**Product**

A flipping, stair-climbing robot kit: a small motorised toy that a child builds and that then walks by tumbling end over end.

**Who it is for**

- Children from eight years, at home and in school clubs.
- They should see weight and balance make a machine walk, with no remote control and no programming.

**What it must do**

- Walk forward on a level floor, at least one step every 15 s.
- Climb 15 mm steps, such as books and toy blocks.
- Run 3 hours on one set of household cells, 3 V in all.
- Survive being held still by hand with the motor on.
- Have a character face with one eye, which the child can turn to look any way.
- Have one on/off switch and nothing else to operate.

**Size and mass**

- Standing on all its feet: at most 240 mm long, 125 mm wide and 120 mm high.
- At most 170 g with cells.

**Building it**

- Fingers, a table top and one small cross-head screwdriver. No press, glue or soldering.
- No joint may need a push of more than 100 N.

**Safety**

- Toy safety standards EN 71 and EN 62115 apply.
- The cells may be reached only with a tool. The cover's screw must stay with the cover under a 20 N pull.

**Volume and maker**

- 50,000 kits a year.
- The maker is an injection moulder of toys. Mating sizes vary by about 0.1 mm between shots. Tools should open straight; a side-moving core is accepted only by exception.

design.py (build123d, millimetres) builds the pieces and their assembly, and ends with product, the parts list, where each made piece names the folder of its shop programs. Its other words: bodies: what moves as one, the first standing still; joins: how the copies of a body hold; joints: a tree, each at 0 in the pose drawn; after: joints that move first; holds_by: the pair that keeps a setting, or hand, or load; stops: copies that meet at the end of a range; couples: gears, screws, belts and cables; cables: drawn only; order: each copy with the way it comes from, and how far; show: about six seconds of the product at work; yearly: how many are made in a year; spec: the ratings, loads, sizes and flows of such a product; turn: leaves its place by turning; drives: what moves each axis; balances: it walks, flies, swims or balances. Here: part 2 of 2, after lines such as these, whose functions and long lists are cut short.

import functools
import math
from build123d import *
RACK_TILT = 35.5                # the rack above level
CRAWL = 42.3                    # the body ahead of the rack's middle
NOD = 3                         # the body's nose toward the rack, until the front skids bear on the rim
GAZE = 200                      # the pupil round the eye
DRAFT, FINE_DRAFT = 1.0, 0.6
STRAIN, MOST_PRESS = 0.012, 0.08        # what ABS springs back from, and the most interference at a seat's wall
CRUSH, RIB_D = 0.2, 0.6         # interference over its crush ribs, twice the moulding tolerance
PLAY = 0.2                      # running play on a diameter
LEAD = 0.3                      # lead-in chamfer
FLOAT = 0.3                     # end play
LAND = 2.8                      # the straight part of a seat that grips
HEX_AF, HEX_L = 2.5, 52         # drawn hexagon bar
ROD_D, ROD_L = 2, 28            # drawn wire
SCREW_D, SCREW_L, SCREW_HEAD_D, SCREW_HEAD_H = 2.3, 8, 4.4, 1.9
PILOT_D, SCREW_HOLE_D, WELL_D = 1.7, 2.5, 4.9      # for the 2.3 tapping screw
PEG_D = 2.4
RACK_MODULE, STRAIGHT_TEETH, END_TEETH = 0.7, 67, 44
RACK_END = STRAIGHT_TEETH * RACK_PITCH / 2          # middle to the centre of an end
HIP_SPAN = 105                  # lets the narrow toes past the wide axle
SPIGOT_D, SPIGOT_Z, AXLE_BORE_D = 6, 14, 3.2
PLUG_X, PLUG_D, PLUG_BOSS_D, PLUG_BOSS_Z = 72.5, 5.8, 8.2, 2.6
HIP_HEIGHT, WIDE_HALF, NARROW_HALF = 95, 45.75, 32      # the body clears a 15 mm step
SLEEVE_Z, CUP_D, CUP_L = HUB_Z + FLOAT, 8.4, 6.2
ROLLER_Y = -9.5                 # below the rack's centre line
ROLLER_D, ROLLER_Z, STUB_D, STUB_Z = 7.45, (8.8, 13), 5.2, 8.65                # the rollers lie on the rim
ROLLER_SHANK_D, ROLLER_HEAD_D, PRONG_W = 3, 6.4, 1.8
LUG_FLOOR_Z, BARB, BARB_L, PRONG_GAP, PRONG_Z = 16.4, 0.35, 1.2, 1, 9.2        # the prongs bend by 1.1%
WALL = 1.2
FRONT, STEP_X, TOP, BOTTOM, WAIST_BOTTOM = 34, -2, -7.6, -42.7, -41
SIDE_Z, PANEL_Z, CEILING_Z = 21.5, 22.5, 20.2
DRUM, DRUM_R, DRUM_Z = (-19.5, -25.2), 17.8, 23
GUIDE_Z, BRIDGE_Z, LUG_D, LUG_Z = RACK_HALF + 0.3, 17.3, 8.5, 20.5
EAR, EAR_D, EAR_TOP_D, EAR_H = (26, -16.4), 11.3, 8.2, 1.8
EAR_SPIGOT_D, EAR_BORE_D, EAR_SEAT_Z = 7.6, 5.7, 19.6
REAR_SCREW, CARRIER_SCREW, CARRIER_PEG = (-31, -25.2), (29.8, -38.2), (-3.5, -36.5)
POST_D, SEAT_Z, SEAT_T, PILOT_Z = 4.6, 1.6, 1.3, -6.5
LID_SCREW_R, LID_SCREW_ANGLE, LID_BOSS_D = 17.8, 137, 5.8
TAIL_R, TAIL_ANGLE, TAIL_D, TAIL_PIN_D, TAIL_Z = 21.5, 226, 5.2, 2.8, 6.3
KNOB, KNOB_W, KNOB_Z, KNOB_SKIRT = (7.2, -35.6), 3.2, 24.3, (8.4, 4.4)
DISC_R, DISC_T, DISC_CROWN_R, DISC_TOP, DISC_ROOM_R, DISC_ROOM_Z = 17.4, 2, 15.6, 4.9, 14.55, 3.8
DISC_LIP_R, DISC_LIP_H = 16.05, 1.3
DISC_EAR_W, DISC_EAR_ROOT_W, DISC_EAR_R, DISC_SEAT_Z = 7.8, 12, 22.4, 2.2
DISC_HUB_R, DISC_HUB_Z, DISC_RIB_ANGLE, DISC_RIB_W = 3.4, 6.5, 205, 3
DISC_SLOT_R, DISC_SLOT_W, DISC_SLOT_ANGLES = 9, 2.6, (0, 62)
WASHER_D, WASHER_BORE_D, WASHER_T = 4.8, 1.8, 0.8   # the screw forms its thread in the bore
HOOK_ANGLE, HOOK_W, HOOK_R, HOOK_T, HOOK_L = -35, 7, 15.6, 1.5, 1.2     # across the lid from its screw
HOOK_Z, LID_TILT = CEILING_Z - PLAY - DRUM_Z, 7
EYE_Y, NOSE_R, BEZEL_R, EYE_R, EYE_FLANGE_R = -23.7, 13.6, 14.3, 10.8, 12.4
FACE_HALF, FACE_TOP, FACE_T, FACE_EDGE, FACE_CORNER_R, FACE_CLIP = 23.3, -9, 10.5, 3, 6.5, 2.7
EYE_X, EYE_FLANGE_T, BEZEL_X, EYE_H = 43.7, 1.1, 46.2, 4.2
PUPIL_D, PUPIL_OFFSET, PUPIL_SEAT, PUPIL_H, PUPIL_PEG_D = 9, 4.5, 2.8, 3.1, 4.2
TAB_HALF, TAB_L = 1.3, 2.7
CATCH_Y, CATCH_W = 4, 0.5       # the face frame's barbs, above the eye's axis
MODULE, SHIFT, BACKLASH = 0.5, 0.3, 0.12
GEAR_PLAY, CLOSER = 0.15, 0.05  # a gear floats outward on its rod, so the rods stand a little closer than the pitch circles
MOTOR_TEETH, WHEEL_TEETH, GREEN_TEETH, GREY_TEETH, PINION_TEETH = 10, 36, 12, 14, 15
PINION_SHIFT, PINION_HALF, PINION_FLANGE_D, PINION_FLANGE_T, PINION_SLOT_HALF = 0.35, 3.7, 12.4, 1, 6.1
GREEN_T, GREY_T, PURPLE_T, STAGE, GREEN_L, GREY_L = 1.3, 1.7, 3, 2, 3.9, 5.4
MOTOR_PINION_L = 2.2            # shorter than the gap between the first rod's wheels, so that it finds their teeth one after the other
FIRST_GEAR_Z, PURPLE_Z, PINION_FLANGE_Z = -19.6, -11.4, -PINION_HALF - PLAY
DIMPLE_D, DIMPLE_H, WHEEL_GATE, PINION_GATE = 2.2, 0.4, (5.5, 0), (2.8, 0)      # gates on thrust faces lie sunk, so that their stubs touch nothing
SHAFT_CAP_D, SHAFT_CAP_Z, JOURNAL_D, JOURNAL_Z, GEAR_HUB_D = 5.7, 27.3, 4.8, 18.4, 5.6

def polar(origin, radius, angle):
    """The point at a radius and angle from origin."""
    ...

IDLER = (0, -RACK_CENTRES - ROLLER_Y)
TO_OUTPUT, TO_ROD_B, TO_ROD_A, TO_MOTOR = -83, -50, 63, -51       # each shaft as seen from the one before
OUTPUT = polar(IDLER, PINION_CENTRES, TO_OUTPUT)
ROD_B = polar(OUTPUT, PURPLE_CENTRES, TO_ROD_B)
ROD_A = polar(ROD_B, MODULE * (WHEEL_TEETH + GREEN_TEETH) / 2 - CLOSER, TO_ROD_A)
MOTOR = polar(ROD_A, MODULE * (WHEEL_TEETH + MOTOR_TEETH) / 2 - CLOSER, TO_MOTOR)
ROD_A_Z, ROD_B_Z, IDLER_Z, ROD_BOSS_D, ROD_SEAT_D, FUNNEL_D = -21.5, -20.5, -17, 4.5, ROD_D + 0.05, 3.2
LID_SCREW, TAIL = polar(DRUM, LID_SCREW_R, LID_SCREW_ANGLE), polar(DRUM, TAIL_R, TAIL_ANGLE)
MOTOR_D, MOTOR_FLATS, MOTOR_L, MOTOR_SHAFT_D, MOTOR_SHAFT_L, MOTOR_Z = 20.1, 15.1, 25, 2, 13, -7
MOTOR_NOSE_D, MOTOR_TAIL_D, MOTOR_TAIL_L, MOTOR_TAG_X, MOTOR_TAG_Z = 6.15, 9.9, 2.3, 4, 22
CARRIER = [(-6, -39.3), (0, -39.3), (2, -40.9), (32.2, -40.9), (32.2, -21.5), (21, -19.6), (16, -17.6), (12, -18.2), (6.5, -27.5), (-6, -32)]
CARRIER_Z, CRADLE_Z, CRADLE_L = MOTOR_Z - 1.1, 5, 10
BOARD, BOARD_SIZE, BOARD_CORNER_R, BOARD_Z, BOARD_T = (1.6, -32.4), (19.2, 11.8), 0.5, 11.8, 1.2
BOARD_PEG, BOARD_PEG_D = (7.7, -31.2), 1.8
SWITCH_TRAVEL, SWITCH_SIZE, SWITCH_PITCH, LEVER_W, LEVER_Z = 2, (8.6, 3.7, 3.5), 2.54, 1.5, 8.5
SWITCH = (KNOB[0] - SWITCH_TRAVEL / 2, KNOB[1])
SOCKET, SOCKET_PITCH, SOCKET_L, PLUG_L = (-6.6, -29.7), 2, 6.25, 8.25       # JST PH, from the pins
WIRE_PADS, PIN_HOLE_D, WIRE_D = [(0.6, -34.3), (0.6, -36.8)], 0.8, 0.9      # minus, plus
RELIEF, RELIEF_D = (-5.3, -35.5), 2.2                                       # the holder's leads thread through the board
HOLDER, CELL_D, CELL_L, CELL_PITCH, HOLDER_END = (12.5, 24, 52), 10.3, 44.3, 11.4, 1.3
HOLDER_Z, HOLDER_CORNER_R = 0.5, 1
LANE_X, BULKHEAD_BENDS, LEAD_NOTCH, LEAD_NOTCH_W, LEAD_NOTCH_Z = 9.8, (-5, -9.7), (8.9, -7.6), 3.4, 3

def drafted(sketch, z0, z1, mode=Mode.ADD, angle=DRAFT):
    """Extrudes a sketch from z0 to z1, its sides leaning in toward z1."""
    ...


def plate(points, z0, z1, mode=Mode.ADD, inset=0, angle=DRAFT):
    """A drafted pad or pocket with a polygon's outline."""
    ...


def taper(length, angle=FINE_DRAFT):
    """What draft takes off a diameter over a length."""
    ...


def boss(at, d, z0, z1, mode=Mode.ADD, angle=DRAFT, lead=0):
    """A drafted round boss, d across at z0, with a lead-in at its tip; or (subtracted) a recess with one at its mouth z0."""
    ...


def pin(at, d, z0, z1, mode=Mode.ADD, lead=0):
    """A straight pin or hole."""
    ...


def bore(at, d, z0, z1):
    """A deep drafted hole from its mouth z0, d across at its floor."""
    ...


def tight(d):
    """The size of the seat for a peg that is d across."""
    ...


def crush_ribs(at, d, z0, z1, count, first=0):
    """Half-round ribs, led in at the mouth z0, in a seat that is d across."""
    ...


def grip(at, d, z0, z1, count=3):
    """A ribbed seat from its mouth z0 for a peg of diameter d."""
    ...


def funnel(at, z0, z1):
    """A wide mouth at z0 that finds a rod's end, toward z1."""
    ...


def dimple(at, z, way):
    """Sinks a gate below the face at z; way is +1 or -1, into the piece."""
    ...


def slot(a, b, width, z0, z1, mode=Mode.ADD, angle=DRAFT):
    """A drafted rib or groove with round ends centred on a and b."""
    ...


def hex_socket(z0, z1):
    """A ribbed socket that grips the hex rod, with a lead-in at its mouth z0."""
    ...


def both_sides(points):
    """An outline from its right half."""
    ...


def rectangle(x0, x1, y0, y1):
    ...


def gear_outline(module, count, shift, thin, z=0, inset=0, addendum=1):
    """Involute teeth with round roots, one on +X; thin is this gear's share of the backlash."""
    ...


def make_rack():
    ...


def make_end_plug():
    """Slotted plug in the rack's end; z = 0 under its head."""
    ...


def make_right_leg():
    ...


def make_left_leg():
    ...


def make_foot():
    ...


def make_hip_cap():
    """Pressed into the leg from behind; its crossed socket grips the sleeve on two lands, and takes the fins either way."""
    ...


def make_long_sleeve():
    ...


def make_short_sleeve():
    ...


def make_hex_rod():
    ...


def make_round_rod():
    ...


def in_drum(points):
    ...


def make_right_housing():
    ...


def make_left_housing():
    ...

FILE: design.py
def side_disc():
    """What the battery lid and the left disc share, drawn as the right one."""
    ear = Rot(0, 0, LID_SCREW_ANGLE)
    with BuildPart() as disc:
        with BuildSketch(Plane.XZ):
            Polygon((0, 0), (DISC_R, 0), (DISC_R - 0.05, DISC_T - 0.4), (DISC_R - 0.45, DISC_T), (DISC_CROWN_R, DISC_T),
                    (DISC_CROWN_R - 0.05, DISC_TOP - 0.6), (DISC_CROWN_R - 0.65, DISC_TOP), (0, DISC_TOP), align=None)
        revolve(axis=Axis.Z)
        with BuildSketch(mode=Mode.PRIVATE) as lug:
            with Locations(ear):
                Polygon((DISC_ROOM_R - 1.5, -DISC_EAR_ROOT_W / 2), (DISC_EAR_R, -DISC_EAR_W / 2), (DISC_EAR_R, DISC_EAR_W / 2), (DISC_ROOM_R - 1.5, DISC_EAR_ROOT_W / 2), align=None)
            fillet(lug.vertices(), 1.5)
        drafted(lug.sketch, 0, DISC_TOP)
        boss((0, 0), 2 * DISC_HUB_R + 1.2, DISC_TOP, DISC_TOP + 0.5)
        boss((0, 0), 2 * DISC_HUB_R, DISC_TOP, DISC_HUB_Z)
        across = LID_SCREW_ANGLE + 90
        slot(polar((0, 0), 2.4, across), polar((0, 0), -2.4, across), 1.4, DISC_HUB_Z, DISC_HUB_Z - 1, Mode.SUBTRACT)
        with BuildSketch(Plane.XZ.rotated((0, 0, DISC_RIB_ANGLE))):
            Polygon((DISC_HUB_R + 0.2, DISC_TOP - 0.5), (DISC_ROOM_R + 0.3, DISC_TOP - 0.5), (DISC_ROOM_R + 0.3, DISC_T - 0.2), (DISC_R - 0.6, DISC_T - 0.2),
                    (DISC_CROWN_R - 0.5, DISC_TOP + 0.8), (DISC_HUB_R + 2, DISC_TOP + 0.8), align=None)
        extrude(amount=DISC_RIB_W / 2, both=True)
        boss((0, 0), 2 * DISC_ROOM_R, 0, DISC_ROOM_Z, Mode.SUBTRACT)
        with BuildSketch() as arc:
            with BuildLine() as line:
                CenterArc((0, 0), DISC_SLOT_R, *DISC_SLOT_ANGLES)
            SlotArc(line.wire(), DISC_SLOT_W)
        drafted(arc.sketch, DISC_TOP, DISC_ROOM_Z, Mode.SUBTRACT)
        with BuildSketch() as lip:
            Circle(DISC_LIP_R)
            Circle(DISC_LIP_R - 1.1, mode=Mode.SUBTRACT)
            with Locations(ear * Pos(LID_SCREW_R, 0)):
                Rectangle(10, LID_BOSS_D + 1, mode=Mode.SUBTRACT)
        drafted(lip.sketch, 0, -DISC_LIP_H)
    return disc.part


def make_battery_lid():
    """Its hook is on +X. It tilts in, so that the hook lies under the housing's wall; the captive screw holds the other side."""
    blank, screw = side_disc().moved(Rot(0, 0, -HOOK_ANGLE)), polar((0, 0), LID_SCREW_R, LID_SCREW_ANGLE - HOOK_ANGLE)
    with BuildPart() as lid:
        add(blank)
        # a gap in the lip, and in it the hook's stem, toe and root
        with Locations((HOOK_R, 0)):
            Box(4 * HOOK_T, HOOK_W + 3, DISC_LIP_H, align=(Align.CENTER, Align.CENTER, Align.MAX), mode=Mode.SUBTRACT)
        plate(rectangle(HOOK_R - HOOK_T, HOOK_R, -HOOK_W / 2, HOOK_W / 2), 0, HOOK_Z, angle=FINE_DRAFT)
        plate(rectangle(HOOK_R - HOOK_T + 0.05, HOOK_R + HOOK_L, 0.05 - HOOK_W / 2, HOOK_W / 2 - 0.05), HOOK_Z, HOOK_Z - HOOK_T, angle=FINE_DRAFT)
        plate(rectangle(HOOK_R - HOOK_T - 0.05, DISC_ROOM_R + 0.1, -HOOK_W / 2 - 0.05, HOOK_W / 2 + 0.05), DISC_ROOM_Z, 0, angle=FINE_DRAFT)
        boss(screw, WELL_D + 0.1, DISC_TOP, DISC_SEAT_Z, Mode.SUBTRACT)
        boss(screw, WELL_D + 1.5, DISC_TOP, DISC_TOP - 0.8, Mode.SUBTRACT, angle=45)
        pin(screw, SCREW_HOLE_D, 0, DISC_SEAT_Z, Mode.SUBTRACT)
        boss(screw, WASHER_D + 0.4, 0, WASHER_T, Mode.SUBTRACT)
    return lid.part


def make_left_disc():
    blank, ear = side_disc(), polar((0, 0), LID_SCREW_R, LID_SCREW_ANGLE)
    rear = (REAR_SCREW[0] - DRUM[0], REAR_SCREW[1] - DRUM[1])
    with BuildPart() as disc:
        add(blank)
        boss(ear, WELL_D - 0.9, DISC_TOP, DISC_T, Mode.SUBTRACT)
        pin(ear, PEG_D, 0, -LAND - LEAD, lead=2 * LEAD)
        boss(rear, 3.2, DISC_ROOM_Z, SIDE_Z - DRUM_Z + 0.1)
        pin(rear, PEG_D, SIDE_Z - DRUM_Z + 0.1, SIDE_Z - DRUM_Z - 3, lead=2 * LEAD)
        mirror(about=Plane.XY, mode=Mode.REPLACE)
    return disc.part


def make_washer():
    """Grips the lid's screw under the lid, so that it stays there."""
    with BuildPart() as washer:
        pin((0, 0), WASHER_D, 0, WASHER_T)
        pin((0, 0), WASHER_BORE_D, 0, WASHER_T, Mode.SUBTRACT)
    return washer.part


def ear_cone():
    with BuildSketch(Plane.XZ) as section:
        Polygon((0, 0), (EAR_D / 2, 0), (EAR_D / 2 - 0.05, 0.6), (EAR_TOP_D / 2, EAR_H), (0, EAR_H), align=None)
    revolve(section.sketch, Axis.Z)


def make_ear_ring():
    """Lines the well of the front screw."""
    with BuildPart() as ring:
        ear_cone()
        pin((0, 0), EAR_SPIGOT_D, 0, EAR_SEAT_Z - PANEL_Z + 0.1, lead=LEAD)
        boss((0, 0), EAR_BORE_D, EAR_H, EAR_SEAT_Z - PANEL_Z, Mode.SUBTRACT)
        boss((0, 0), EAR_BORE_D + 0.7, EAR_H, EAR_H - 0.5, Mode.SUBTRACT, angle=45)
    return ring.part


def make_ear_disc():
    with BuildPart() as disc:
        ear_cone()
        pin((0, 0), PEG_D, 0, -LAND - LEAD, lead=2 * LEAD)
        boss((0, 0), 4, EAR_H, 0.9, Mode.SUBTRACT, angle=45)
    return disc.part


# ---- Face and eye: Z forward, from the eye's axis

def face_block(wall):
    low, high = BOTTOM - EYE_Y, FACE_TOP - EYE_Y
    with BuildPart() as block:
        with BuildSketch() as outline:
            Polygon(*both_sides([(FACE_HALF, low), (FACE_HALF, high - FACE_CLIP), (FACE_HALF - FACE_CLIP, high)]), align=None)
            fillet(outline.vertices().group_by(Axis.Y)[0], FACE_CORNER_R)
            if wall:
                offset(amount=-wall, kind=Kind.INTERSECTION)
        drafted(outline.sketch, 0, FACE_T - FACE_EDGE - 0.4 * wall)
        drafted(block.faces().sort_by(Axis.Z)[-1].moved(Pos(0, 0, FACE_EDGE - FACE_T + 0.4 * wall)), FACE_T - FACE_EDGE - 0.4 * wall, FACE_T - wall, angle=42)
        # the mouth's two barbs snap over the ledges on the eye's tube
        r, opening = NOSE_R + 0.05 + wall, BEZEL_R + wall - 0.1
        barb = [] if wall else [(r, CATCH_Y), (r - CATCH_W, CATCH_Y), (r - CATCH_W, CATCH_Y + CATCH_W)]
        with BuildSketch() as mouth:
            with BuildLine():
                ThreePointArc((r, 0), (0, -r), (-r, 0))
                Polyline(*both_sides([(r, 0), *barb, (opening, 9), (opening, high + 1)]))
            make_face()
        drafted(mouth.sketch, 0, FACE_T, Mode.SUBTRACT, angle=-FINE_DRAFT)
    return block.part


def make_face_frame():
    outside, room = face_block(0), face_block(WALL - 0.1)
    with BuildPart() as frame:
        add(outside)
        add(room, mode=Mode.SUBTRACT)
        # the housing's tab passes through both walls of the chin as the frame slides up
        plate(rectangle(-TAB_HALF - PLAY, TAB_HALF + PLAY, BOTTOM - EYE_Y - 1, 1 - NOSE_R), 0, TAB_L + PLAY, Mode.SUBTRACT)
    return frame.part


def make_eye():
    """Three pips on its flange spring the bezel's halves apart, so that it stays where it is turned."""
    side, at = BEZEL_X - EYE_X - 0.4, (PUPIL_OFFSET, 0)
    with BuildPart() as room:
        with BuildSketch(Plane.XZ):
            with BuildLine():
                Polyline((0, EYE_H - WALL), (0, 0), (EYE_R - 1.1, 0), (EYE_R - 1.15, side - 0.9))
                TangentArc((0, EYE_H - WALL), (EYE_R - 1.15, side - 0.9), tangent=(1, 0))
            make_face()
        revolve(axis=Axis.Z)
        boss(at, PUPIL_D + 2.2, EYE_H, PUPIL_SEAT - 1.1, Mode.SUBTRACT)
        boss(at, PUPIL_PEG_D + 2.6, PUPIL_SEAT, 0, Mode.SUBTRACT)
    with BuildPart() as eye:
        with BuildSketch(Plane.XZ):
            with BuildLine():
                Polyline((0, EYE_H), (0, 0), (EYE_FLANGE_R + MOST_PRESS / 2, 0), (EYE_FLANGE_R + MOST_PRESS / 2, EYE_FLANGE_T), (EYE_R, EYE_FLANGE_T), (EYE_R - 0.05, side))
                TangentArc((0, EYE_H), (EYE_R - 0.05, side), tangent=(1, 0))
            make_face()
        revolve(axis=Axis.Z)
        add(room.part, mode=Mode.SUBTRACT)
        boss(at, PUPIL_D + 0.2, EYE_H, PUPIL_SEAT, Mode.SUBTRACT)
        grip(at, PUPIL_PEG_D, PUPIL_SEAT, 0)
        for angle in (0, 120, 240):
            pin(polar((0, 0), EYE_FLANGE_R + 0.75 * CRUSH - RIB_D, angle), 2 * RIB_D, 0, EYE_FLANGE_T)
    return eye.part


def make_pupil():
    with BuildPart() as pupil:
        with BuildSketch(Plane.XZ):
            with BuildLine():
                Polyline((0, PUPIL_H), (0, 0), (PUPIL_D / 2, 0), (PUPIL_D / 2 - 0.05, PUPIL_H - 1.1), (PUPIL_D / 2 - 0.45, PUPIL_H - 0.6))
                TangentArc((0, PUPIL_H), (PUPIL_D / 2 - 0.45, PUPIL_H - 0.6), tangent=(1, 0))
            make_face()
        revolve(axis=Axis.Z)
        pin((0, 0), PUPIL_PEG_D, 0, -PUPIL_SEAT, lead=LEAD)
        boss((0, 0), PUPIL_PEG_D - 2.2, -PUPIL_SEAT, PUPIL_H - 2, Mode.SUBTRACT)
    return pupil.part


# ---- Rollers

def make_guide_roller():
    """Runs on the lug's stub axle, inside the rack's rim; its gate lies in a notch."""
    with BuildPart() as roller:
        boss((0, 0), ROLLER_D, *reversed(ROLLER_Z), angle=FINE_DRAFT, lead=LEAD)
        boss((0, 0), STUB_D + PLAY, *reversed(ROLLER_Z), Mode.SUBTRACT, FINE_DRAFT, LEAD)
        plate(rectangle(0, ROLLER_D, -DIMPLE_D / 2, DIMPLE_D / 2), ROLLER_Z[0], ROLLER_Z[0] + DIMPLE_H, Mode.SUBTRACT)
    return roller.part


def make_roller_pin():
    """Along Y. It keeps the roller on its stub axle and carries no load; its two barbed prongs snap into the lug."""
    catch, shank = LUG_FLOOR_Z + 0.1, ROLLER_SHANK_D / 2
    with BuildPart() as part:
        with BuildSketch():
            Polygon((0, STUB_Z - 1), (ROLLER_HEAD_D / 2, STUB_Z - 1), (ROLLER_HEAD_D / 2, STUB_Z), (shank, STUB_Z),
                    (shank, catch), (shank + BARB, catch), (shank - 0.3, catch + BARB_L), (0, catch + BARB_L), align=None)
        revolve(axis=Axis.Y)
        # flats, so that the barbs pass the hole when the prongs close
        with Locations((0, STUB_Z, PRONG_W / 2), (0, STUB_Z, -PRONG_W / 2 - 2)):
            Box(ROLLER_HEAD_D, LUG_Z, 2, align=(Align.CENTER, Align.MIN, Align.MIN), mode=Mode.SUBTRACT)
        with BuildSketch():
            SlotCenterPoint((0, catch), (0, PRONG_Z + PRONG_GAP / 2), PRONG_GAP)
        extrude(amount=ROLLER_HEAD_D, both=True, mode=Mode.SUBTRACT)
    return part.part


def make_tail_roller():
    with BuildPart() as roller:
        for end in (TAIL_Z - 0.15, 0.15 - TAIL_Z):
            boss((0, 0), TAIL_D, 0, end, angle=FINE_DRAFT)
            boss((0, 0), TAIL_PIN_D + 0.3, end, 0, Mode.SUBTRACT, FINE_DRAFT)
    return roller.part


# ---- Gears

def fine_pinion(teeth):
    return gear_outline(MODULE, teeth, SHIFT, BACKLASH * 0.3, addendum=0.9)


def compound_gear(teeth, width, length):
    wheel, pinion = gear_outline(MODULE, WHEEL_TEETH, -SHIFT, BACKLASH * 0.7), fine_pinion(teeth)
    with BuildPart() as gear:
        extrude(wheel, width, dir=(0, 0, 1))
        extrude(pinion, length, dir=(0, 0, 1))
        pin((0, 0), ROD_D + GEAR_PLAY, 0, length, Mode.SUBTRACT, LEAD)
        dimple(WHEEL_GATE, 0, 1)
    return gear.part


def make_green_gear():
    return compound_gear(GREEN_TEETH, GREEN_T, GREEN_L)


def make_grey_gear():
    return compound_gear(GREY_TEETH, GREY_T, GREY_L)


def make_purple_gear():
    """Keyed on the output shaft; its hubs space it between the left bearing and the output pinion. Its teeth are wide and unshifted, to bear a stall."""
    wheel, length = gear_outline(MODULE, WHEEL_TEETH, 0, BACKLASH * 0.5), PINION_FLANGE_Z - PINION_FLANGE_T - PURPLE_Z
    back = PLAY - JOURNAL_Z - PURPLE_Z
    with BuildPart() as gear:
        extrude(wheel, PURPLE_T, dir=(0, 0, 1))
        boss((0, 0), GEAR_HUB_D, PURPLE_T, length)
        boss((0, 0), GEAR_HUB_D, 0, back, angle=FINE_DRAFT)
        bore((0, 0), AXLE_BORE_D, back, 0)
        hex_socket(0, length)
    return gear.part


def make_motor_pinion():
    """Pressed on flush with the shaft's end; its teeth are chamfered there, so that they slide into mesh."""
    teeth, tip = fine_pinion(MOTOR_TEETH), MODULE * (MOTOR_TEETH / 2 + 1.5)
    with BuildPart() as pinion:
        extrude(teeth, MOTOR_PINION_L, dir=(0, 0, 1))
        with BuildSketch(Plane.XZ):
            Polygon((tip - 2.2 * MODULE, 0), (tip, 0), (tip, 1.5 * LEAD), align=None)
        revolve(axis=Axis.Z, mode=Mode.SUBTRACT)
        grip((0, 0), MOTOR_SHAFT_D, MOTOR_PINION_L, 0)
    return pinion.part


def coarse_teeth(z0, z1):
    """The teeth of the rack's module, with draft from z0 to z1."""
    lean = taper(z1 - z0) / 2
    return [gear_outline(RACK_MODULE, PINION_TEETH, PINION_SHIFT, BACKLASH / 2, z, inset) for z, inset in ((z0, 0), (z1, lean))]


def make_rack_pinion():
    """Its teeth are drafted against the rack's and the output pinion's, so that they bear over the whole face."""
    sections = coarse_teeth(PINION_HALF, -PINION_HALF)
    with BuildPart() as pinion:
        loft(sections, ruled=True)
        pin((0, 0), ROD_D + GEAR_PLAY, PINION_HALF, -PINION_HALF, Mode.SUBTRACT, LEAD)
        with BuildSketch() as pockets:
            Circle(3.45)
            Circle(2.05, mode=Mode.SUBTRACT)
            for angle in (0, 90):
                Rectangle(8, 1, rotation=angle, mode=Mode.SUBTRACT)
        drafted(pockets.sketch, -PINION_HALF, 5.4 - PINION_HALF, Mode.SUBTRACT)
        dimple(PINION_GATE, PINION_HALF, -1)
    return pinion.part

def make_output_pinion():
    """Keyed on the output shaft; its flange keeps the rack pinion in line."""
    sections = coarse_teeth(PINION_FLANGE_Z, PINION_HALF)
    with BuildPart() as pinion:
        loft(sections, ruled=True)
        boss((0, 0), PINION_FLANGE_D, PINION_FLANGE_Z, PINION_FLANGE_Z - PINION_FLANGE_T)
        hex_socket(PINION_FLANGE_Z - PINION_FLANGE_T, PINION_HALF)
    return pinion.part


def make_shaft_cap():
    """Slotted cap on the output shaft; its shank is the shaft's journal."""
    with BuildPart() as cap:
        boss((0, 0), SHAFT_CAP_D, PANEL_Z + FLOAT, SHAFT_CAP_Z)
        chamfer(cap.edges().sort_by(Axis.Z)[-1], 0.5)
        boss((0, 0), JOURNAL_D, PANEL_Z + FLOAT, JOURNAL_Z + 0.2, angle=FINE_DRAFT, lead=LEAD)
        hex_socket(JOURNAL_Z + 0.2, HEX_L / 2)
        slot((-1.4, 0), (1.4, 0), 1, SHAFT_CAP_Z, SHAFT_CAP_Z - 0.4, Mode.SUBTRACT)
    return cap.part


# ---- Motor carrier and electrics

def make_carrier():
    """Closes the gears in, and carries the motor, the rods' ends and the board."""
    with BuildPart() as carrier:
        plate(CARRIER, CARRIER_Z, MOTOR_Z)
        with BuildSketch() as cheeks:
            with Locations(Pos(*MOTOR) * Rot(0, 0, TO_MOTOR + 90)):
                Rectangle(CRADLE_L, MOTOR_FLATS + 2.6)
                Rectangle(CRADLE_L + 1, MOTOR_FLATS + 0.1, mode=Mode.SUBTRACT)
        drafted(cheeks.sketch, MOTOR_Z, CRADLE_Z, angle=FINE_DRAFT)
        pin(MOTOR, MOTOR_NOSE_D + PLAY, MOTOR_Z, CARRIER_Z, Mode.SUBTRACT, LEAD)
        spacer = FIRST_GEAR_Z + 2 * STAGE + GREEN_L + 0.15
        boss(ROD_A, ROD_BOSS_D, CARRIER_Z, spacer)
        slot(ROD_A, polar(ROD_A, 2, TO_MOTOR), 3, MOTOR_Z, CRADLE_Z - 0.5)
        boss(BOARD_PEG, 3.2, MOTOR_Z, BOARD_Z, angle=FINE_DRAFT)
        for at, mouth, end in ((ROD_A, spacer, ROD_A_Z), (ROD_B, CARRIER_Z, ROD_B_Z)):
            boss(at, ROD_BOSS_D, MOTOR_Z, end + ROD_L + FLOAT + WALL, angle=FINE_DRAFT)
            bore(at, ROD_SEAT_D, mouth, end + ROD_L + FLOAT)
            funnel(at, mouth, CRADLE_Z)
        pin(BOARD_PEG, BOARD_PEG_D, BOARD_Z, BOARD_Z + BOARD_T + 1.5, lead=2 * LEAD)
        edge = BOARD[1] - BOARD_SIZE[1] / 2
        plate(rectangle(0.5, 10.5, edge - 1.25, edge + 1), MOTOR_Z, BOARD_Z, angle=FINE_DRAFT)
        plate(rectangle(1, 10, edge - 1, edge - 0.05), BOARD_Z, BOARD_Z + BOARD_T)
        pin(CARRIER_SCREW, SCREW_HOLE_D, MOTOR_Z, CARRIER_Z, Mode.SUBTRACT)
        pin(CARRIER_PEG, PEG_D, CARRIER_Z, MOTOR_Z, Mode.SUBTRACT, LEAD)
    return carrier.part


SWITCH_PINS = [(SWITCH[0] + k * SWITCH_PITCH, SWITCH[1]) for k in (-1, 0, 1)]
SOCKET_PINS = [(SOCKET[0], SOCKET[1] + k * SOCKET_PITCH / 2) for k in (1, -1)]


def make_board():
    with BuildPart() as board:
        with BuildSketch():
            with Locations(BOARD):
                RectangleRounded(*BOARD_SIZE, BOARD_CORNER_R)
            with Locations(BOARD_PEG):
                Circle(BOARD_PEG_D / 2 + 0.05, mode=Mode.SUBTRACT)
            with Locations(RELIEF):
                Circle(RELIEF_D / 2, mode=Mode.SUBTRACT)
            with Locations(*SWITCH_PINS, *SOCKET_PINS, *WIRE_PADS):
                Circle(PIN_HOLE_D / 2, mode=Mode.SUBTRACT)
        extrude(amount=BOARD_T)
    return board.part


def make_knob():
    """On the switch's lever; its skirt covers the window."""
    skirt, x, y = CEILING_Z - FLOAT, KNOB_SKIRT[0] / 2, KNOB_SKIRT[1] / 2
    floor = BOARD_Z + BOARD_T + LEVER_Z
    with BuildPart() as knob:
        plate(rectangle(-x, x, -y, y), skirt, skirt - 1)
        plate(rectangle(-KNOB_W / 2, KNOB_W / 2, -KNOB_W / 2, KNOB_W / 2), skirt, KNOB_Z, angle=FINE_DRAFT)
        with BuildSketch(Plane.XY.offset(skirt - 1)):
            Rectangle(tight(LEVER_W), tight(LEVER_W))
        extrude(amount=floor - skirt + 1, mode=Mode.SUBTRACT)
        crush_ribs((0, 0), LEVER_W, skirt - 1, floor, 2)
        with BuildSketch(Plane.XZ):
            with Locations((-0.6, KNOB_Z), (0.6, KNOB_Z)):
                Rectangle(0.4, 0.4, rotation=45)
        extrude(amount=KNOB_W, both=True, mode=Mode.SUBTRACT)
    return knob.part


# ---- Bought parts

STANDING = (Align.CENTER, Align.CENTER, Align.MIN)


def make_screw():
    with BuildPart() as screw:
        with BuildSketch(Plane.XZ):
            Polygon((0, -SCREW_L), (0.25, -SCREW_L), (SCREW_D / 2, 1.8 - SCREW_L), (SCREW_D / 2, 0), (SCREW_HEAD_D / 2, 0),
                    (SCREW_HEAD_D / 2, 1.1), (1.45, SCREW_HEAD_H), (0, SCREW_HEAD_H), align=None)
        revolve(axis=Axis.Z)
        with BuildSketch(Plane.XY.offset(SCREW_HEAD_H)):
            Rectangle(2.3, 0.5)
            Rectangle(0.5, 2.3)
        extrude(amount=-1, mode=Mode.SUBTRACT)
    return screw.part


def make_motor():
    """The can, from its front face at z = 0; the shaft points to -z."""
    with BuildPart() as motor:
        with BuildSketch():
            Circle(MOTOR_D / 2)
            Rectangle(MOTOR_D, MOTOR_FLATS, mode=Mode.INTERSECT)
        extrude(amount=MOTOR_L)
        pin((0, 0), MOTOR_NOSE_D, 0, -1.6, lead=LEAD)
        pin((0, 0), MOTOR_TAIL_D, MOTOR_L, MOTOR_L + MOTOR_TAIL_L, lead=LEAD)
        with Locations(*[(x, MOTOR_FLATS / 2 + 0.4, MOTOR_TAG_Z) for x in (-MOTOR_TAG_X, MOTOR_TAG_X)]):
            Box(1.5, 0.8, 2.5)
        pin((0, 0), MOTOR_SHAFT_D + 0.04, -1.6, MOTOR_L, Mode.SUBTRACT)
    return motor.part


def make_motor_shaft():
    with BuildPart() as shaft:
        pin((0, 0), MOTOR_SHAFT_D, MOTOR_L - 0.05, -MOTOR_SHAFT_L, lead=LEAD)
    return shaft.part


def make_switch():
    with BuildPart() as case:
        Box(*SWITCH_SIZE, align=STANDING)
        with Locations((0, 0, 1.5)):
            Box(LEVER_W + SWITCH_TRAVEL, LEVER_W + 0.1, SWITCH_SIZE[2], align=STANDING, mode=Mode.SUBTRACT)
        for x, y in SWITCH_PINS:
            pin((x - SWITCH[0], y - SWITCH[1]), 0.6, 0, -2.6)
    return case.part


def make_switch_lever():
    with BuildPart() as lever:
        with Locations((0, 0, 1.5)):
            Box(LEVER_W, LEVER_W, LEVER_Z - 1.5, align=STANDING)
    return lever.part


def make_socket():
    """JST S2B-PH-K, its mouth toward -X."""
    with BuildPart() as socket:
        with Locations((1.35, 0, 0)):
            Box(SOCKET_L + 1.35, 5.9, 4.8, align=(Align.MAX, Align.CENTER, Align.MIN))
        with Locations((-1.4, 0, 0.6)):
            Box(SOCKET_L, 4.8, 3.6, align=(Align.MAX, Align.CENTER, Align.MIN), mode=Mode.SUBTRACT)
            Box(SOCKET_L, 1.1, 5, align=(Align.MAX, Align.CENTER, Align.MIN), mode=Mode.SUBTRACT)
        for x, y in SOCKET_PINS:
            pin((x - SOCKET[0], y - SOCKET[1]), 0.6, 0, -2.6)
    return socket.part


def make_motor_plug():
    """JST PHR-2, with the rib that keys it."""
    with BuildPart() as plug:
        with Locations((-1.4, 0, 0.6)):
            Box(PLUG_L - 1.4, 4.85, 3.6, align=(Align.MAX, Align.CENTER, Align.MIN))
            Box(PLUG_L - 1.4, 1, 4.1, align=(Align.MAX, Align.CENTER, Align.MIN))
        with Locations((-PLUG_L, 0, 0.3)):
            Box(0.8, 5.8, 4.5, align=(Align.MIN, Align.CENTER, Align.MIN))
    return plug.part


CELL_END = HOLDER[2] / 2 - HOLDER_END - 0.5       # where a cell's plus pole lies


def make_holder():
    inside = HOLDER[2] / 2 - HOLDER_END
    with BuildPart() as holder:
        Box(*HOLDER)
        fillet(holder.edges().filter_by(Axis.Z), HOLDER_CORNER_R)
        with BuildSketch():
            with Locations((0, CELL_PITCH / 2), (0, -CELL_PITCH / 2)):
                Circle(CELL_D / 2 + 0.25)
                Rectangle(HOLDER[0], CELL_D + 0.5, align=(Align.MAX, Align.CENTER))
        extrude(amount=inside, both=True, mode=Mode.SUBTRACT)
        with Locations((-1, HOLDER[1] / 2, 0), (-1, -HOLDER[1] / 2, 0)):
            Box(HOLDER[0] - 2, 4, 18, mode=Mode.SUBTRACT)
        for way in (1, -1):
            at = (0, way * CELL_PITCH / 2)
            pin(at, 4, way * inside, way * CELL_END)
            pin(at, 6, -way * inside, way * (CELL_END - CELL_L))
            pin(at, 5, -way * inside, way * (CELL_END - CELL_L), Mode.SUBTRACT)
    return holder.part


def make_cell():
    with BuildPart() as cell:
        Cylinder(CELL_D / 2, CELL_L - 1.2, align=STANDING)
        chamfer(cell.edges().filter_by(GeomType.CIRCLE), 0.4)
        pin((0, 0), 3.7, CELL_L - 1.2, CELL_L)
    return cell.part


# ---- Where the links stand: the wide legs on the floor, the eye toward -y

WIDE = Plane((0, 0, HIP_HEIGHT), x_dir=(0, -1, 0), z_dir=(-1, 0, 0)).location
RACK = WIDE * Rot(0, 0, RACK_TILT) * Pos(HIP_SPAN / 2, 0)
NARROW = RACK * Pos(HIP_SPAN / 2, 0)
PIVOT = RACK * Pos(CRAWL, 0)
BODY = PIVOT * Rot(0, 0, NOD) * Pos(0, ROLLER_Y)
FORWARD = Plane((0, EYE_Y, 0), x_dir=(0, 0, -1), z_dir=(1, 0, 0)).location
EYE = BODY * FORWARD * Pos(0, 0, EYE_X) * Rot(0, 0, GAZE)
MOTOR_PLACE = BODY * Pos(*MOTOR, MOTOR_Z) * Rot(0, 0, TO_MOTOR + 90)
ON_BOARD = BODY * Pos(0, 0, BOARD_Z + BOARD_T)
SOCKET_PLACE = ON_BOARD * Pos(*SOCKET) * Rot(0, 0, 180)
HOLDER_PLACE = BODY * Pos(*DRUM, HOLDER_Z)
HOOK = BODY * Pos(*DRUM, DRUM_Z) * Rot(0, 0, HOOK_ANGLE)
OVER = Rot(0, 180, 0)
SIDES = (Pos(0, 0, 0), OVER)

# ---- The train from the rack back to the motor: direction to the next shaft, teeth of this gear and of the next
PINION_R = RACK_MODULE * PINION_TEETH / 2
MESHES = [(TO_OUTPUT, PINION_TEETH, PINION_TEETH), (TO_ROD_B, WHEEL_TEETH, GREY_TEETH), (TO_ROD_A, WHEEL_TEETH, GREEN_TEETH),
          (TO_ROD_A + 180, WHEEL_TEETH, GREEN_TEETH), (TO_ROD_A, WHEEL_TEETH, GREEN_TEETH), (TO_MOTOR, WHEEL_TEETH, MOTOR_TEETH)]


def gear_angles(first):
    """The angle of each gear, tooth in gap, when the rack pinion stands at first."""
    angles = [first]
    for toward, teeth, next_teeth in MESHES:
        angles.append(toward + 180 + 180 / next_teeth + (toward - angles[-1]) * teeth / next_teeth)
    return angles


pinion_x = (RACK.inverse() * BODY * Pos(*IDLER)).position.X
in_rack = 90 + 180 / PINION_TEETH + math.degrees((pinion_x - RACK_END) / PINION_R) - NOD
# Within the backlash, the two wheels on the first rod are drawn in line; out of line, the motor's pinion turns as it goes from one to the other.
apart = [a[5] - a[3] for a in (gear_angles(in_rack), gear_angles(in_rack + 1))]
ANGLES = gear_angles(in_rack - math.remainder(apart[0], 360 / WHEEL_TEETH) / (apart[1] - apart[0]))
SHAFT = BODY * Pos(*OUTPUT) * Rot(0, 0, ANGLES[1])

if __name__ == "__main__":
    right_leg, left_leg, foot, hip_cap = make_right_leg(), make_left_leg(), make_foot(), make_hip_cap()
    long_sleeve, short_sleeve, hex_rod, round_rod = make_long_sleeve(), make_short_sleeve(), make_hex_rod(), make_round_rod()
    end_plug, green_gear, shaft_cap, screw, cell = make_end_plug(), make_green_gear(), make_shaft_cap(), make_screw(), make_cell()
    guide_roller, roller_pin = make_guide_roller(), make_roller_pin()
    hips = [pair * side * Pos(0, 0, half) for pair, half in ((WIDE, WIDE_HALF), (NARROW, NARROW_HALF)) for side in SIDES]
    narrow_axle = NARROW * Rot(0, 0, 90)
    assembly = Compound(children=[
        RACK * make_rack(),  # Rack-1
        RACK * Pos(PLUG_X, 0, PLUG_BOSS_Z) * end_plug,  # End plug-1
        RACK * OVER * Pos(PLUG_X, 0, PLUG_BOSS_Z) * end_plug,  # End plug-2
        *[hip * right_leg for hip in hips[0::2]],  # Right leg
        *[hip * left_leg for hip in hips[1::2]],  # Left leg
        *[hip * Pos(0, -HIP_HEIGHT) * foot for hip in hips],  # Foot
        *[hip * hip_cap for hip in hips],  # Hip cap
        *[WIDE * side * Pos(0, 0, SLEEVE_Z) * long_sleeve for side in SIDES],  # Long sleeve
        *[narrow_axle * side * Pos(0, 0, SLEEVE_Z) * short_sleeve for side in SIDES],  # Short sleeve
        *[axle * hex_rod for axle in (WIDE, narrow_axle, SHAFT)],  # Hex rod
        BODY * make_right_housing(),  # Right housing-1
        BODY * make_left_housing(),  # Left housing-1
        HOOK * make_battery_lid(),  # Battery lid-1
        BODY * Pos(*DRUM, -DRUM_Z) * make_left_disc(),  # Left disc-1
        BODY * Pos(*EAR, PANEL_Z) * make_ear_ring(),  # Ear ring-1
        BODY * Pos(*EAR, -PANEL_Z) * OVER * make_ear_disc(),  # Ear disc-1
        BODY * FORWARD * Pos(0, 0, FRONT) * make_face_frame(),  # Face frame-1
        EYE * make_eye(),  # Eye-1
        EYE * Pos(PUPIL_OFFSET, 0, PUPIL_SEAT) * make_pupil(),  # Pupil-1
        *[BODY * side * guide_roller for side in SIDES],  # Guide roller
        *[BODY * side * Rot(90, 0, 0) * roller_pin for side in SIDES],  # Roller pin
        BODY * Pos(*TAIL) * make_tail_roller(),  # Tail roller-1
        *[BODY * Pos(*at, z) * round_rod for at, z in ((ROD_A, ROD_A_Z), (ROD_B, ROD_B_Z), (IDLER, IDLER_Z))],  # Round rod
        BODY * Pos(*IDLER) * Rot(0, 0, ANGLES[0]) * make_rack_pinion(),  # Rack pinion-1
        SHAFT * make_output_pinion(),  # Output pinion-1
        SHAFT * Pos(0, 0, PURPLE_Z) * make_purple_gear(),  # Purple gear-1
        *[SHAFT * side * shaft_cap for side in SIDES],  # Shaft cap
        BODY * Pos(*ROD_B, FIRST_GEAR_Z + 3 * STAGE) * Rot(0, 0, ANGLES[2]) * make_grey_gear(),  # Grey gear-1
        *[BODY * Pos(*at, FIRST_GEAR_Z + k * STAGE) * Rot(0, 0, ANGLES[5 - k]) * green_gear for k, at in enumerate((ROD_A, ROD_B, ROD_A))],  # Green gear
        BODY * Pos(*MOTOR, MOTOR_Z - MOTOR_SHAFT_L) * Rot(0, 0, ANGLES[6]) * make_motor_pinion(),  # Motor pinion-1
        MOTOR_PLACE * make_motor(),  # Motor-1
        MOTOR_PLACE * make_motor_shaft(),  # Motor shaft-1
        BODY * make_carrier(),  # Motor carrier-1
        BODY * Pos(0, 0, BOARD_Z) * make_board(),  # Switch board-1
        ON_BOARD * Pos(*SWITCH) * make_switch(),  # Slide switch-1
        ON_BOARD * Pos(*KNOB) * make_switch_lever(),  # Switch lever-1
        BODY * Pos(*KNOB) * make_knob(),  # Switch knob-1
        SOCKET_PLACE * make_socket(),  # Motor socket-1
        SOCKET_PLACE * make_motor_plug(),  # Motor plug-1
        HOLDER_PLACE * make_holder(),  # Cell holder-1
        *[HOLDER_PLACE * Rot(turn, 0, 0) * Pos(0, CELL_PITCH / 2, CELL_END - CELL_L) * cell for turn in (0, 180)],  # Cell
        *[BODY * Pos(*at, z) * screw for at, z in ((EAR, SEAT_Z + SEAT_T), (REAR_SCREW, SEAT_Z + SEAT_T), (CARRIER_SCREW, MOTOR_Z), (LID_SCREW, DRUM_Z + DISC_SEAT_Z))],  # Screw
        BODY * Pos(*LID_SCREW, DRUM_Z) * make_washer(),  # Washer-1
    ])


def point(place, x=0, y=0, z=0):
    return list((place * Pos(x, y, z)).position)


def heading(place, x, y, z):
    return list((place * Pos(x, y, z)).position - place.position)


def moulded(name, finish, material="ABS"):
    return {"folder": name.lower().replace(" ", "_"), "material": material, "finish": finish}


def spins(name, at, body="body"):
    """A gear or roller that turns on its own axis in the body."""
    return {"name": name, "type": "hinge", "on": body, "moves": name, "at": point(BODY, *at), "axis": RIGHT}


def lead(colour, *stations):
    """A wire in the body through stations of (point, direction)."""
    return {"d": WIRE_D, "finish": f"{colour} plastic", "through": [["body", point(BODY, *at), heading(BODY, *way)] for at, way in stations]}


def holder_lead(colour, beside, pad):
    """From the holder's far end, in a slack loop in the lane, through the bulkhead's notch, up through the board's relief hole and over onto its pad."""
    lane, y, notch = HOLDER_BACK + 3, DRUM[1] + 3.5, in_drum([LEAD_NOTCH])[0]
    return lead(colour, ((HOLDER_BACK, y + 3.5 + beside, -17), (1, 0, 0)), ((lane, y + 3.5 + beside, -14), (0, 0, 1)), ((lane - 1, y + 3.5 + beside, 4), (0, 0, 1)),
                ((lane - 1.4, y - 1, 8.5 + beside), (0, -1, 0)), ((lane - 1.8 - beside / 2, y - 5.5 - beside, 4), (0, 0, -1)),
                ((notch[0] - beside / 2, notch[1] - beside, beside / 2 - 1.5), (0.7, -0.7, -0.15)),
                ((RELIEF[0], RELIEF[1] - beside, 2.5), (0, 0, 1)), ((RELIEF[0], RELIEF[1] - beside, PAD_Z), (0, 0, 1)),
                (((RELIEF[0] + pad[0]) / 2, (RELIEF[1] - beside + pad[1]) / 2, PAD_Z + 3), (1, 0, 0)), ((*pad, PAD_Z), (0, 0, -1)))


def stance(tilt):
    """The hips when the rack stands at tilt and the narrow legs hang plumb."""
    return {"wide hip": tilt - RACK_TILT, "narrow hip": -tilt}


def from_right(*copies, travel=60):
    return {"put": list(copies), "from": RIGHT, "travel": travel}


def from_left(*copies, travel=60):
    return {"put": list(copies), "from": LEFT, "travel": travel}


RIGHT, LEFT = [-1, 0, 0], [1, 0, 0]
BLACK, WHITE = "#1c1c20 plastic", "#f4f4f2 plastic"
MOTOR_NAME = "brushed DC motor 130, shaft 2 x 13, 3 V, 8000 rpm at 0.25 A and 0.4 mN m, with leads"
SWITCH_NAME = "slide switch 1P2T, 8.6 x 3.7 with a 5 mm lever, pitch 2.54, silver contacts, 1 A at 12 V DC"
TAGS = [tuple((BODY.inverse() * MOTOR_PLACE * Pos(x, MOTOR_FLATS / 2 + 0.8, MOTOR_TAG_Z)).position) for x in (-MOTOR_TAG_X, MOTOR_TAG_X)]
PLUG_BACK, PLUG_Z, PAD_Z, HOLDER_BACK = SOCKET[0] + PLUG_L, BOARD_Z + BOARD_T + 2.4, BOARD_Z + BOARD_T, DRUM[0] + HOLDER[0] / 2
TO_REAR_END, TO_FRONT_END = -RACK_END - CRAWL, RACK_END - CRAWL
LEGS = [("Right leg-1", 1, "Long sleeve-1"), ("Left leg-1", 2, "Long sleeve-2"), ("Right leg-2", 3, "Short sleeve-1"), ("Left leg-2", 4, "Short sleeve-2")]

product = {
    "name": "A flipping stair-climbing robot kit",
    "yearly": 50000,
    "pieces": {
        **{name: moulded(name, BLACK) for name in ("Rack", "Foot", "Hip cap", "Right housing", "Left housing", "Pupil", "Guide roller", "Roller pin")},
        **{name: moulded(name, WHITE) for name in (
            "Right leg", "Left leg", "Long sleeve", "Short sleeve", "End plug", "Battery lid", "Left disc", "Ear ring", "Ear disc", "Face frame",
            "Eye", "Tail roller", "Rack pinion", "Output pinion", "Shaft cap", "Motor carrier", "Switch knob")},
        **{name: moulded(name, finish, "acetal (POM)") for name, finish in (
            ("Motor pinion", WHITE), ("Green gear", "#18d018 plastic"), ("Grey gear", "#505050 plastic"), ("Purple gear", "#7010f0 plastic"), ("Washer", "#e02828 plastic"))},
        "Hex rod": {"folder": "hex_rod", "material": "steel C45", "finish": "nickel"},
        "Round rod": {"folder": "round_rod", "material": "steel C45", "finish": "nickel"},
        "Switch board": {"folder": "switch_board", "material": "FR4", "finish": "green plastic"},
        "Screw": {"bought": "TAPPING 2.3x8"},
        "Cell": {"bought": "CELL AAA", "grams": 11.5},
        "Motor": {"bought": MOTOR_NAME, "finish": "zinc steel", "material": "steel", "grams": 16},
        "Motor shaft": {"bought": MOTOR_NAME, "finish": "steel", "material": "steel", "grams": 1},
        "Slide switch": {"bought": SWITCH_NAME, "finish": "nickel", "material": "steel", "grams": 0.3},
        "Switch lever": {"bought": SWITCH_NAME, "finish": "black plastic", "material": "acetal (POM)", "grams": 0.05},
        "Motor socket": {"bought": "socket JST S2B-PH-K, 2 pins, 2 A", "finish": "white plastic", "material": "PA6", "grams": 0.2},
        "Motor plug": {"bought": "plug JST PHR-2, 2 pins, 2 A", "finish": "white plastic", "material": "PA6", "grams": 0.1},
        "Cell holder": {"bought": "battery holder 2 x AAA, 3 V, with coil springs, PTC fuse 0.25 A hold, 0.5 A trip, 0.7 ohm, and leads",
                        "finish": "black plastic", "material": "PP", "grams": 6},
    },
    "bodies": {
        "wide legs": ["Right leg-1", "Left leg-1", "Foot-1", "Foot-2", "Hip cap-1", "Hip cap-2", "Long sleeve-1", "Long sleeve-2", "Hex rod-1"],
        "rack": ["Rack-1", "End plug-1", "End plug-2"],
        "narrow legs": ["Right leg-2", "Left leg-2", "Foot-3", "Foot-4", "Hip cap-3", "Hip cap-4", "Short sleeve-1", "Short sleeve-2", "Hex rod-2"],
        "body": ["Right housing-1", "Left housing-1", "Battery lid-1", "Left disc-1", "Ear ring-1", "Ear disc-1", "Face frame-1", "Roller pin-1", "Roller pin-2",
                 "Round rod-1", "Round rod-2", "Round rod-3", "Motor-1", "Motor carrier-1", "Switch board-1", "Slide switch-1", "Motor socket-1", "Motor plug-1",
                 "Cell holder-1", "Cell-1", "Cell-2", "Screw-1", "Screw-2", "Screw-3", "Screw-4", "Washer-1"],
        "rack pinion": ["Rack pinion-1"],
        "output shaft": ["Hex rod-3", "Output pinion-1", "Purple gear-1", "Shaft cap-1", "Shaft cap-2"],
        "grey gear": ["Grey gear-1"], "third gear": ["Green gear-3"], "second gear": ["Green gear-2"], "first gear": ["Green gear-1"],
        "rotor": ["Motor shaft-1", "Motor pinion-1"],
        "right roller": ["Guide roller-1"], "left roller": ["Guide roller-2"], "tail roller": ["Tail roller-1"],
        "eye": ["Eye-1", "Pupil-1"],
        "switch": ["Switch lever-1", "Switch knob-1"],
    },
    "joins": [
        *[[a, b, "press"] for leg, k, tube in LEGS for a, b in (
            (f"Hip cap-{k}", leg), (f"Foot-{k}", leg), (tube, f"Hip cap-{k}"), (f"Hex rod-{(k + 1) // 2}", tube))],
        *[["Hex rod-3", keyed, "press"] for keyed in ("Output pinion-1", "Purple gear-1", "Shaft cap-1", "Shaft cap-2")],
        *[[f"Round rod-{k}", "Left housing-1", "press"] for k in (1, 2, 3)],
        ["End plug-1", "Rack-1", "press"], ["End plug-2", "Rack-1", "press"],
        ["Roller pin-1", "Right housing-1", "snap"], ["Roller pin-2", "Left housing-1", "snap"],
        ["Ear ring-1", "Right housing-1", "press"], ["Ear disc-1", "Left housing-1", "press"], ["Left disc-1", "Left housing-1", "press"],
        ["Face frame-1", "Right housing-1", "snap"], ["Face frame-1", "Left housing-1", "snap"],
        ["Pupil-1", "Eye-1", "press"], ["Motor shaft-1", "Motor pinion-1", "press"], ["Switch lever-1", "Switch knob-1", "press"],
        ["Slide switch-1", "Switch board-1", "solder"], ["Motor socket-1", "Switch board-1", "solder"],
        ["Motor plug-1", "Motor socket-1", "press"],  # it holds by its contacts and friction lock
    ],
    "joints": [
        # Both hips are free, endless axles that nothing holds: the legs hang by their weight, or stand while the rack turns on them
        {"name": "wide hip", "type": "hinge", "on": "wide legs", "moves": "rack", "at": point(WIDE), "axis": RIGHT, "holds_by": "load"},
        {"name": "narrow hip", "type": "hinge", "on": "rack", "moves": "narrow legs", "at": point(NARROW), "axis": RIGHT, "holds_by": "load"},
        {"name": "crawl", "type": "turn-slide", "on": "rack", "moves": "body", "at": point(PIVOT), "axis": heading(RACK, 1, 0, 0), "about": RIGHT,
         "range": {"slide": [TO_REAR_END, TO_FRONT_END], "turn": [-180, 0]}, "after": {"crawl.slide": TO_REAR_END}, "holds_by": ["Rack pinion-1", "Rack-1"]},
        spins("rack pinion", IDLER), spins("output shaft", OUTPUT), spins("grey gear", ROD_B), spins("third gear", ROD_A),
        spins("second gear", ROD_B), spins("first gear", ROD_A), spins("rotor", MOTOR),
        spins("right roller", (0, 0, ROLLER_Z[0])), spins("left roller", (0, 0, -ROLLER_Z[0])), spins("tail roller", TAIL),
        {"name": "eye", "type": "hinge", "on": "body", "moves": "eye", "at": point(EYE), "axis": heading(BODY, 1, 0, 0), "holds_by": ["Eye-1", "Right housing-1"]},
        {"name": "switch", "type": "slide", "on": "body", "moves": "switch", "at": point(ON_BOARD, *KNOB), "axis": heading(BODY, 1, 0, 0),
         "range": [-SWITCH_TRAVEL, 0], "holds_by": ["Switch lever-1", "Slide switch-1"]},
    ],
    "stops": [{"joint": "switch", "at": end, "between": ["Switch lever-1", "Slide switch-1"]} for end in (-SWITCH_TRAVEL, 0)],
    "couples": [
        # Power runs from the rotor to the rack, and the pinion also rolls round each end, at 44/15 of the body's turn
        {"follows": "rack pinion", "drive": "crawl.slide", "ratio": math.degrees(1 / PINION_R), "between": ["Rack pinion-1", "Rack-1"]},
        {"follows": "output shaft", "drive": "rack pinion", "ratio": -1, "between": ["Output pinion-1", "Rack pinion-1"]},
        {"follows": "grey gear", "drive": "output shaft", "ratio": -WHEEL_TEETH / GREY_TEETH, "between": ["Grey gear-1", "Purple gear-1"]},
        {"follows": "third gear", "drive": "grey gear", "ratio": -WHEEL_TEETH / GREEN_TEETH, "between": ["Green gear-3", "Grey gear-1"]},
        {"follows": "second gear", "drive": "third gear", "ratio": -WHEEL_TEETH / GREEN_TEETH, "between": ["Green gear-2", "Green gear-3"]},
        {"follows": "first gear", "drive": "second gear", "ratio": -WHEEL_TEETH / GREEN_TEETH, "between": ["Green gear-1", "Green gear-2"]},
        {"follows": "rotor", "drive": "first gear", "ratio": -WHEEL_TEETH / MOTOR_TEETH, "between": ["Motor pinion-1", "Green gear-1"]},
    ],
    "drives": [{"joint": "crawl.slide", "by": ["Motor-1", "Motor shaft-1"], "rated": 5, "peak": 25, "speed": 18}],
    "balances": True,
    # One rail: two AAA cells, 3 V and 0.3 ohm, through the holder's PTC (0.7 ohm; holds 0.25 A, trips at 0.5 A). The red lead goes to the
    # slide switch (1 A) on the board, the switch to pin 1 of the socket (2 A), the blue lead to the motor (4 ohm), and the two black leads
    # back. The motor draws 0.18 A at the rated 5 N. Stalled it draws 0.6 A, which trips the PTC, and puts under 60 MPa on an acetal tooth.
    # The switch is the only control and the stop; there is no clutch, brake, encoder or sensor. The holder's leads have slack for it to be
    # drawn out; the slack lies in their lane behind the bulkhead, and the motor's leads lie in front of it.
    "cables": [
        holder_lead("red", WIRE_D / 2 + 0.05, WIRE_PADS[1]),
        holder_lead("black", -WIRE_D / 2 - 0.05, WIRE_PADS[0]),
        lead("black", ((PLUG_BACK, SOCKET_PINS[1][1], PLUG_Z), (1, 0, 0)), ((5.7, -28.2, PLUG_Z), (1, 1.7, 0)), ((7.4, -25.2, PLUG_Z), (1, 1.7, 0)),
             ((10.4, -23.6, PLUG_Z), (1, 0, 0)), (TAGS[0], (1, -2, 0))),
        lead("blue", ((PLUG_BACK, SOCKET_PINS[0][1], PLUG_Z), (1, 0, 0)), ((5, -26.6, PLUG_Z), (1, 1.9, 0)), ((7.6, -18.6, PLUG_Z), (0.3, 1, 0)),
             ((12.5, -15.5, PLUG_Z), (1, 0, 0)), (TAGS[1], (1, -1.2, 0))),
    ],

    # Board and holder are soldered to one pair of leads and go in together; the leads are laid in the bulkhead's notch, the motor is
    # plugged in, and the right half goes over the holder.
    "order": [
        {"group": "left half", "steps": [{"put": ["Left housing-1"]}, from_right("Round rod-1", "Round rod-2", "Round rod-3"),  # pressed in by the maker
                                         from_right("Guide roller-2"), from_right("Roller pin-2")]},
        {"group": "right half", "steps": [{"put": ["Right housing-1"]}, from_left("Guide roller-1"), from_left("Roller pin-1")]},
        {"group": "output", "steps": [{"put": ["Hex rod-3"]}, from_right("Purple gear-1")]},
        {"group": "motor", "steps": [{"put": ["Motor-1", "Motor shaft-1"]}, from_left("Motor pinion-1")]},
        {"group": "board", "steps": [{"put": ["Switch board-1"]}, from_right("Slide switch-1", "Switch lever-1"), from_right("Motor socket-1"),
                                     from_right("Switch knob-1")]},
        {"group": "eye", "steps": [{"put": ["Eye-1"]}, {"put": ["Pupil-1"], "from": heading(BODY, 1, 0, 0), "travel": 10}]},
        {"group": "cells", "steps": [{"put": ["Cell holder-1"]}, {"put": ["Cell-1", "Cell-2"], "from": heading(BODY, -1, 0, 0), "travel": 20}]},
        {"group": "lid", "steps": [{"put": ["Battery lid-1"]}, from_right("Screw-4"), from_left("Washer-1")]},
        {"group": "rack", "steps": [{"put": ["Rack-1"]}, from_right("End plug-1"), from_left("End plug-2")]},
        *[{"group": f"leg {k}", "steps": [{"put": [leg]}, (from_left if k % 2 else from_right)(f"Hip cap-{k}"), (from_right if k % 2 else from_left)(f"Foot-{k}")]}
          for leg, k, tube in LEGS],
        {"put": ["@left half"]},
        from_right("Green gear-1"), from_right("Green gear-2"), from_right("Green gear-3"), from_right("Grey gear-1"),
        from_right("@output", travel=80), from_left("Shaft cap-2"),
        from_right("@rack"), from_right("Output pinion-1"), from_right("Rack pinion-1"),
        from_right("Motor carrier-1"), from_right("Screw-3"), from_right("@motor"), from_right("@board", "@cells"),
        {"put": ["Motor plug-1"], "path": [heading(BODY, SOCKET_L - 1.3, 0, 0), heading(BODY, 0, 0, 20)]},
        from_right("@eye"), from_right("Tail roller-1"),
        from_right("@right half"), from_right("Screw-1", "Screw-2"),
        from_right("Shaft cap-1", "Ear ring-1"), from_left("Ear disc-1", "Left disc-1"),
        {"put": ["Face frame-1"], "from": heading(BODY, 0, -1, 0), "travel": 40},
        {"put": ["@lid"], "turn": {"at": point(HOOK, DISC_R), "axis": heading(HOOK, 0, 1, 0), "angle": LID_TILT},
         "path": [heading(HOOK, -0.9, 0, 0), heading(HOOK, 0, 0, 30)]},
        from_right("Hex rod-1", "Hex rod-2", travel=80),
        from_right("Long sleeve-1", "Short sleeve-1"), from_left("Long sleeve-2", "Short sleeve-2"),
        from_right("@leg 3"), from_left("@leg 4"), from_right("@leg 1"), from_left("@leg 2"),
    ],
    "show": [
        {"move": stance(0), "seconds": 0.6},
        {"move": {"crawl.slide": TO_REAR_END}, "seconds": 1},
        {"move": {**stance(180), "crawl.turn": -180}, "seconds": 1.4},
        {"move": {**stance(0), "crawl.turn": 0}, "seconds": 2.2},
        {"move": {"crawl.slide": 0}, "seconds": 1.6, "steady": True},
    ],
    "spec": {"grams": 155, "volts": 3, "run_hours": 3},
}
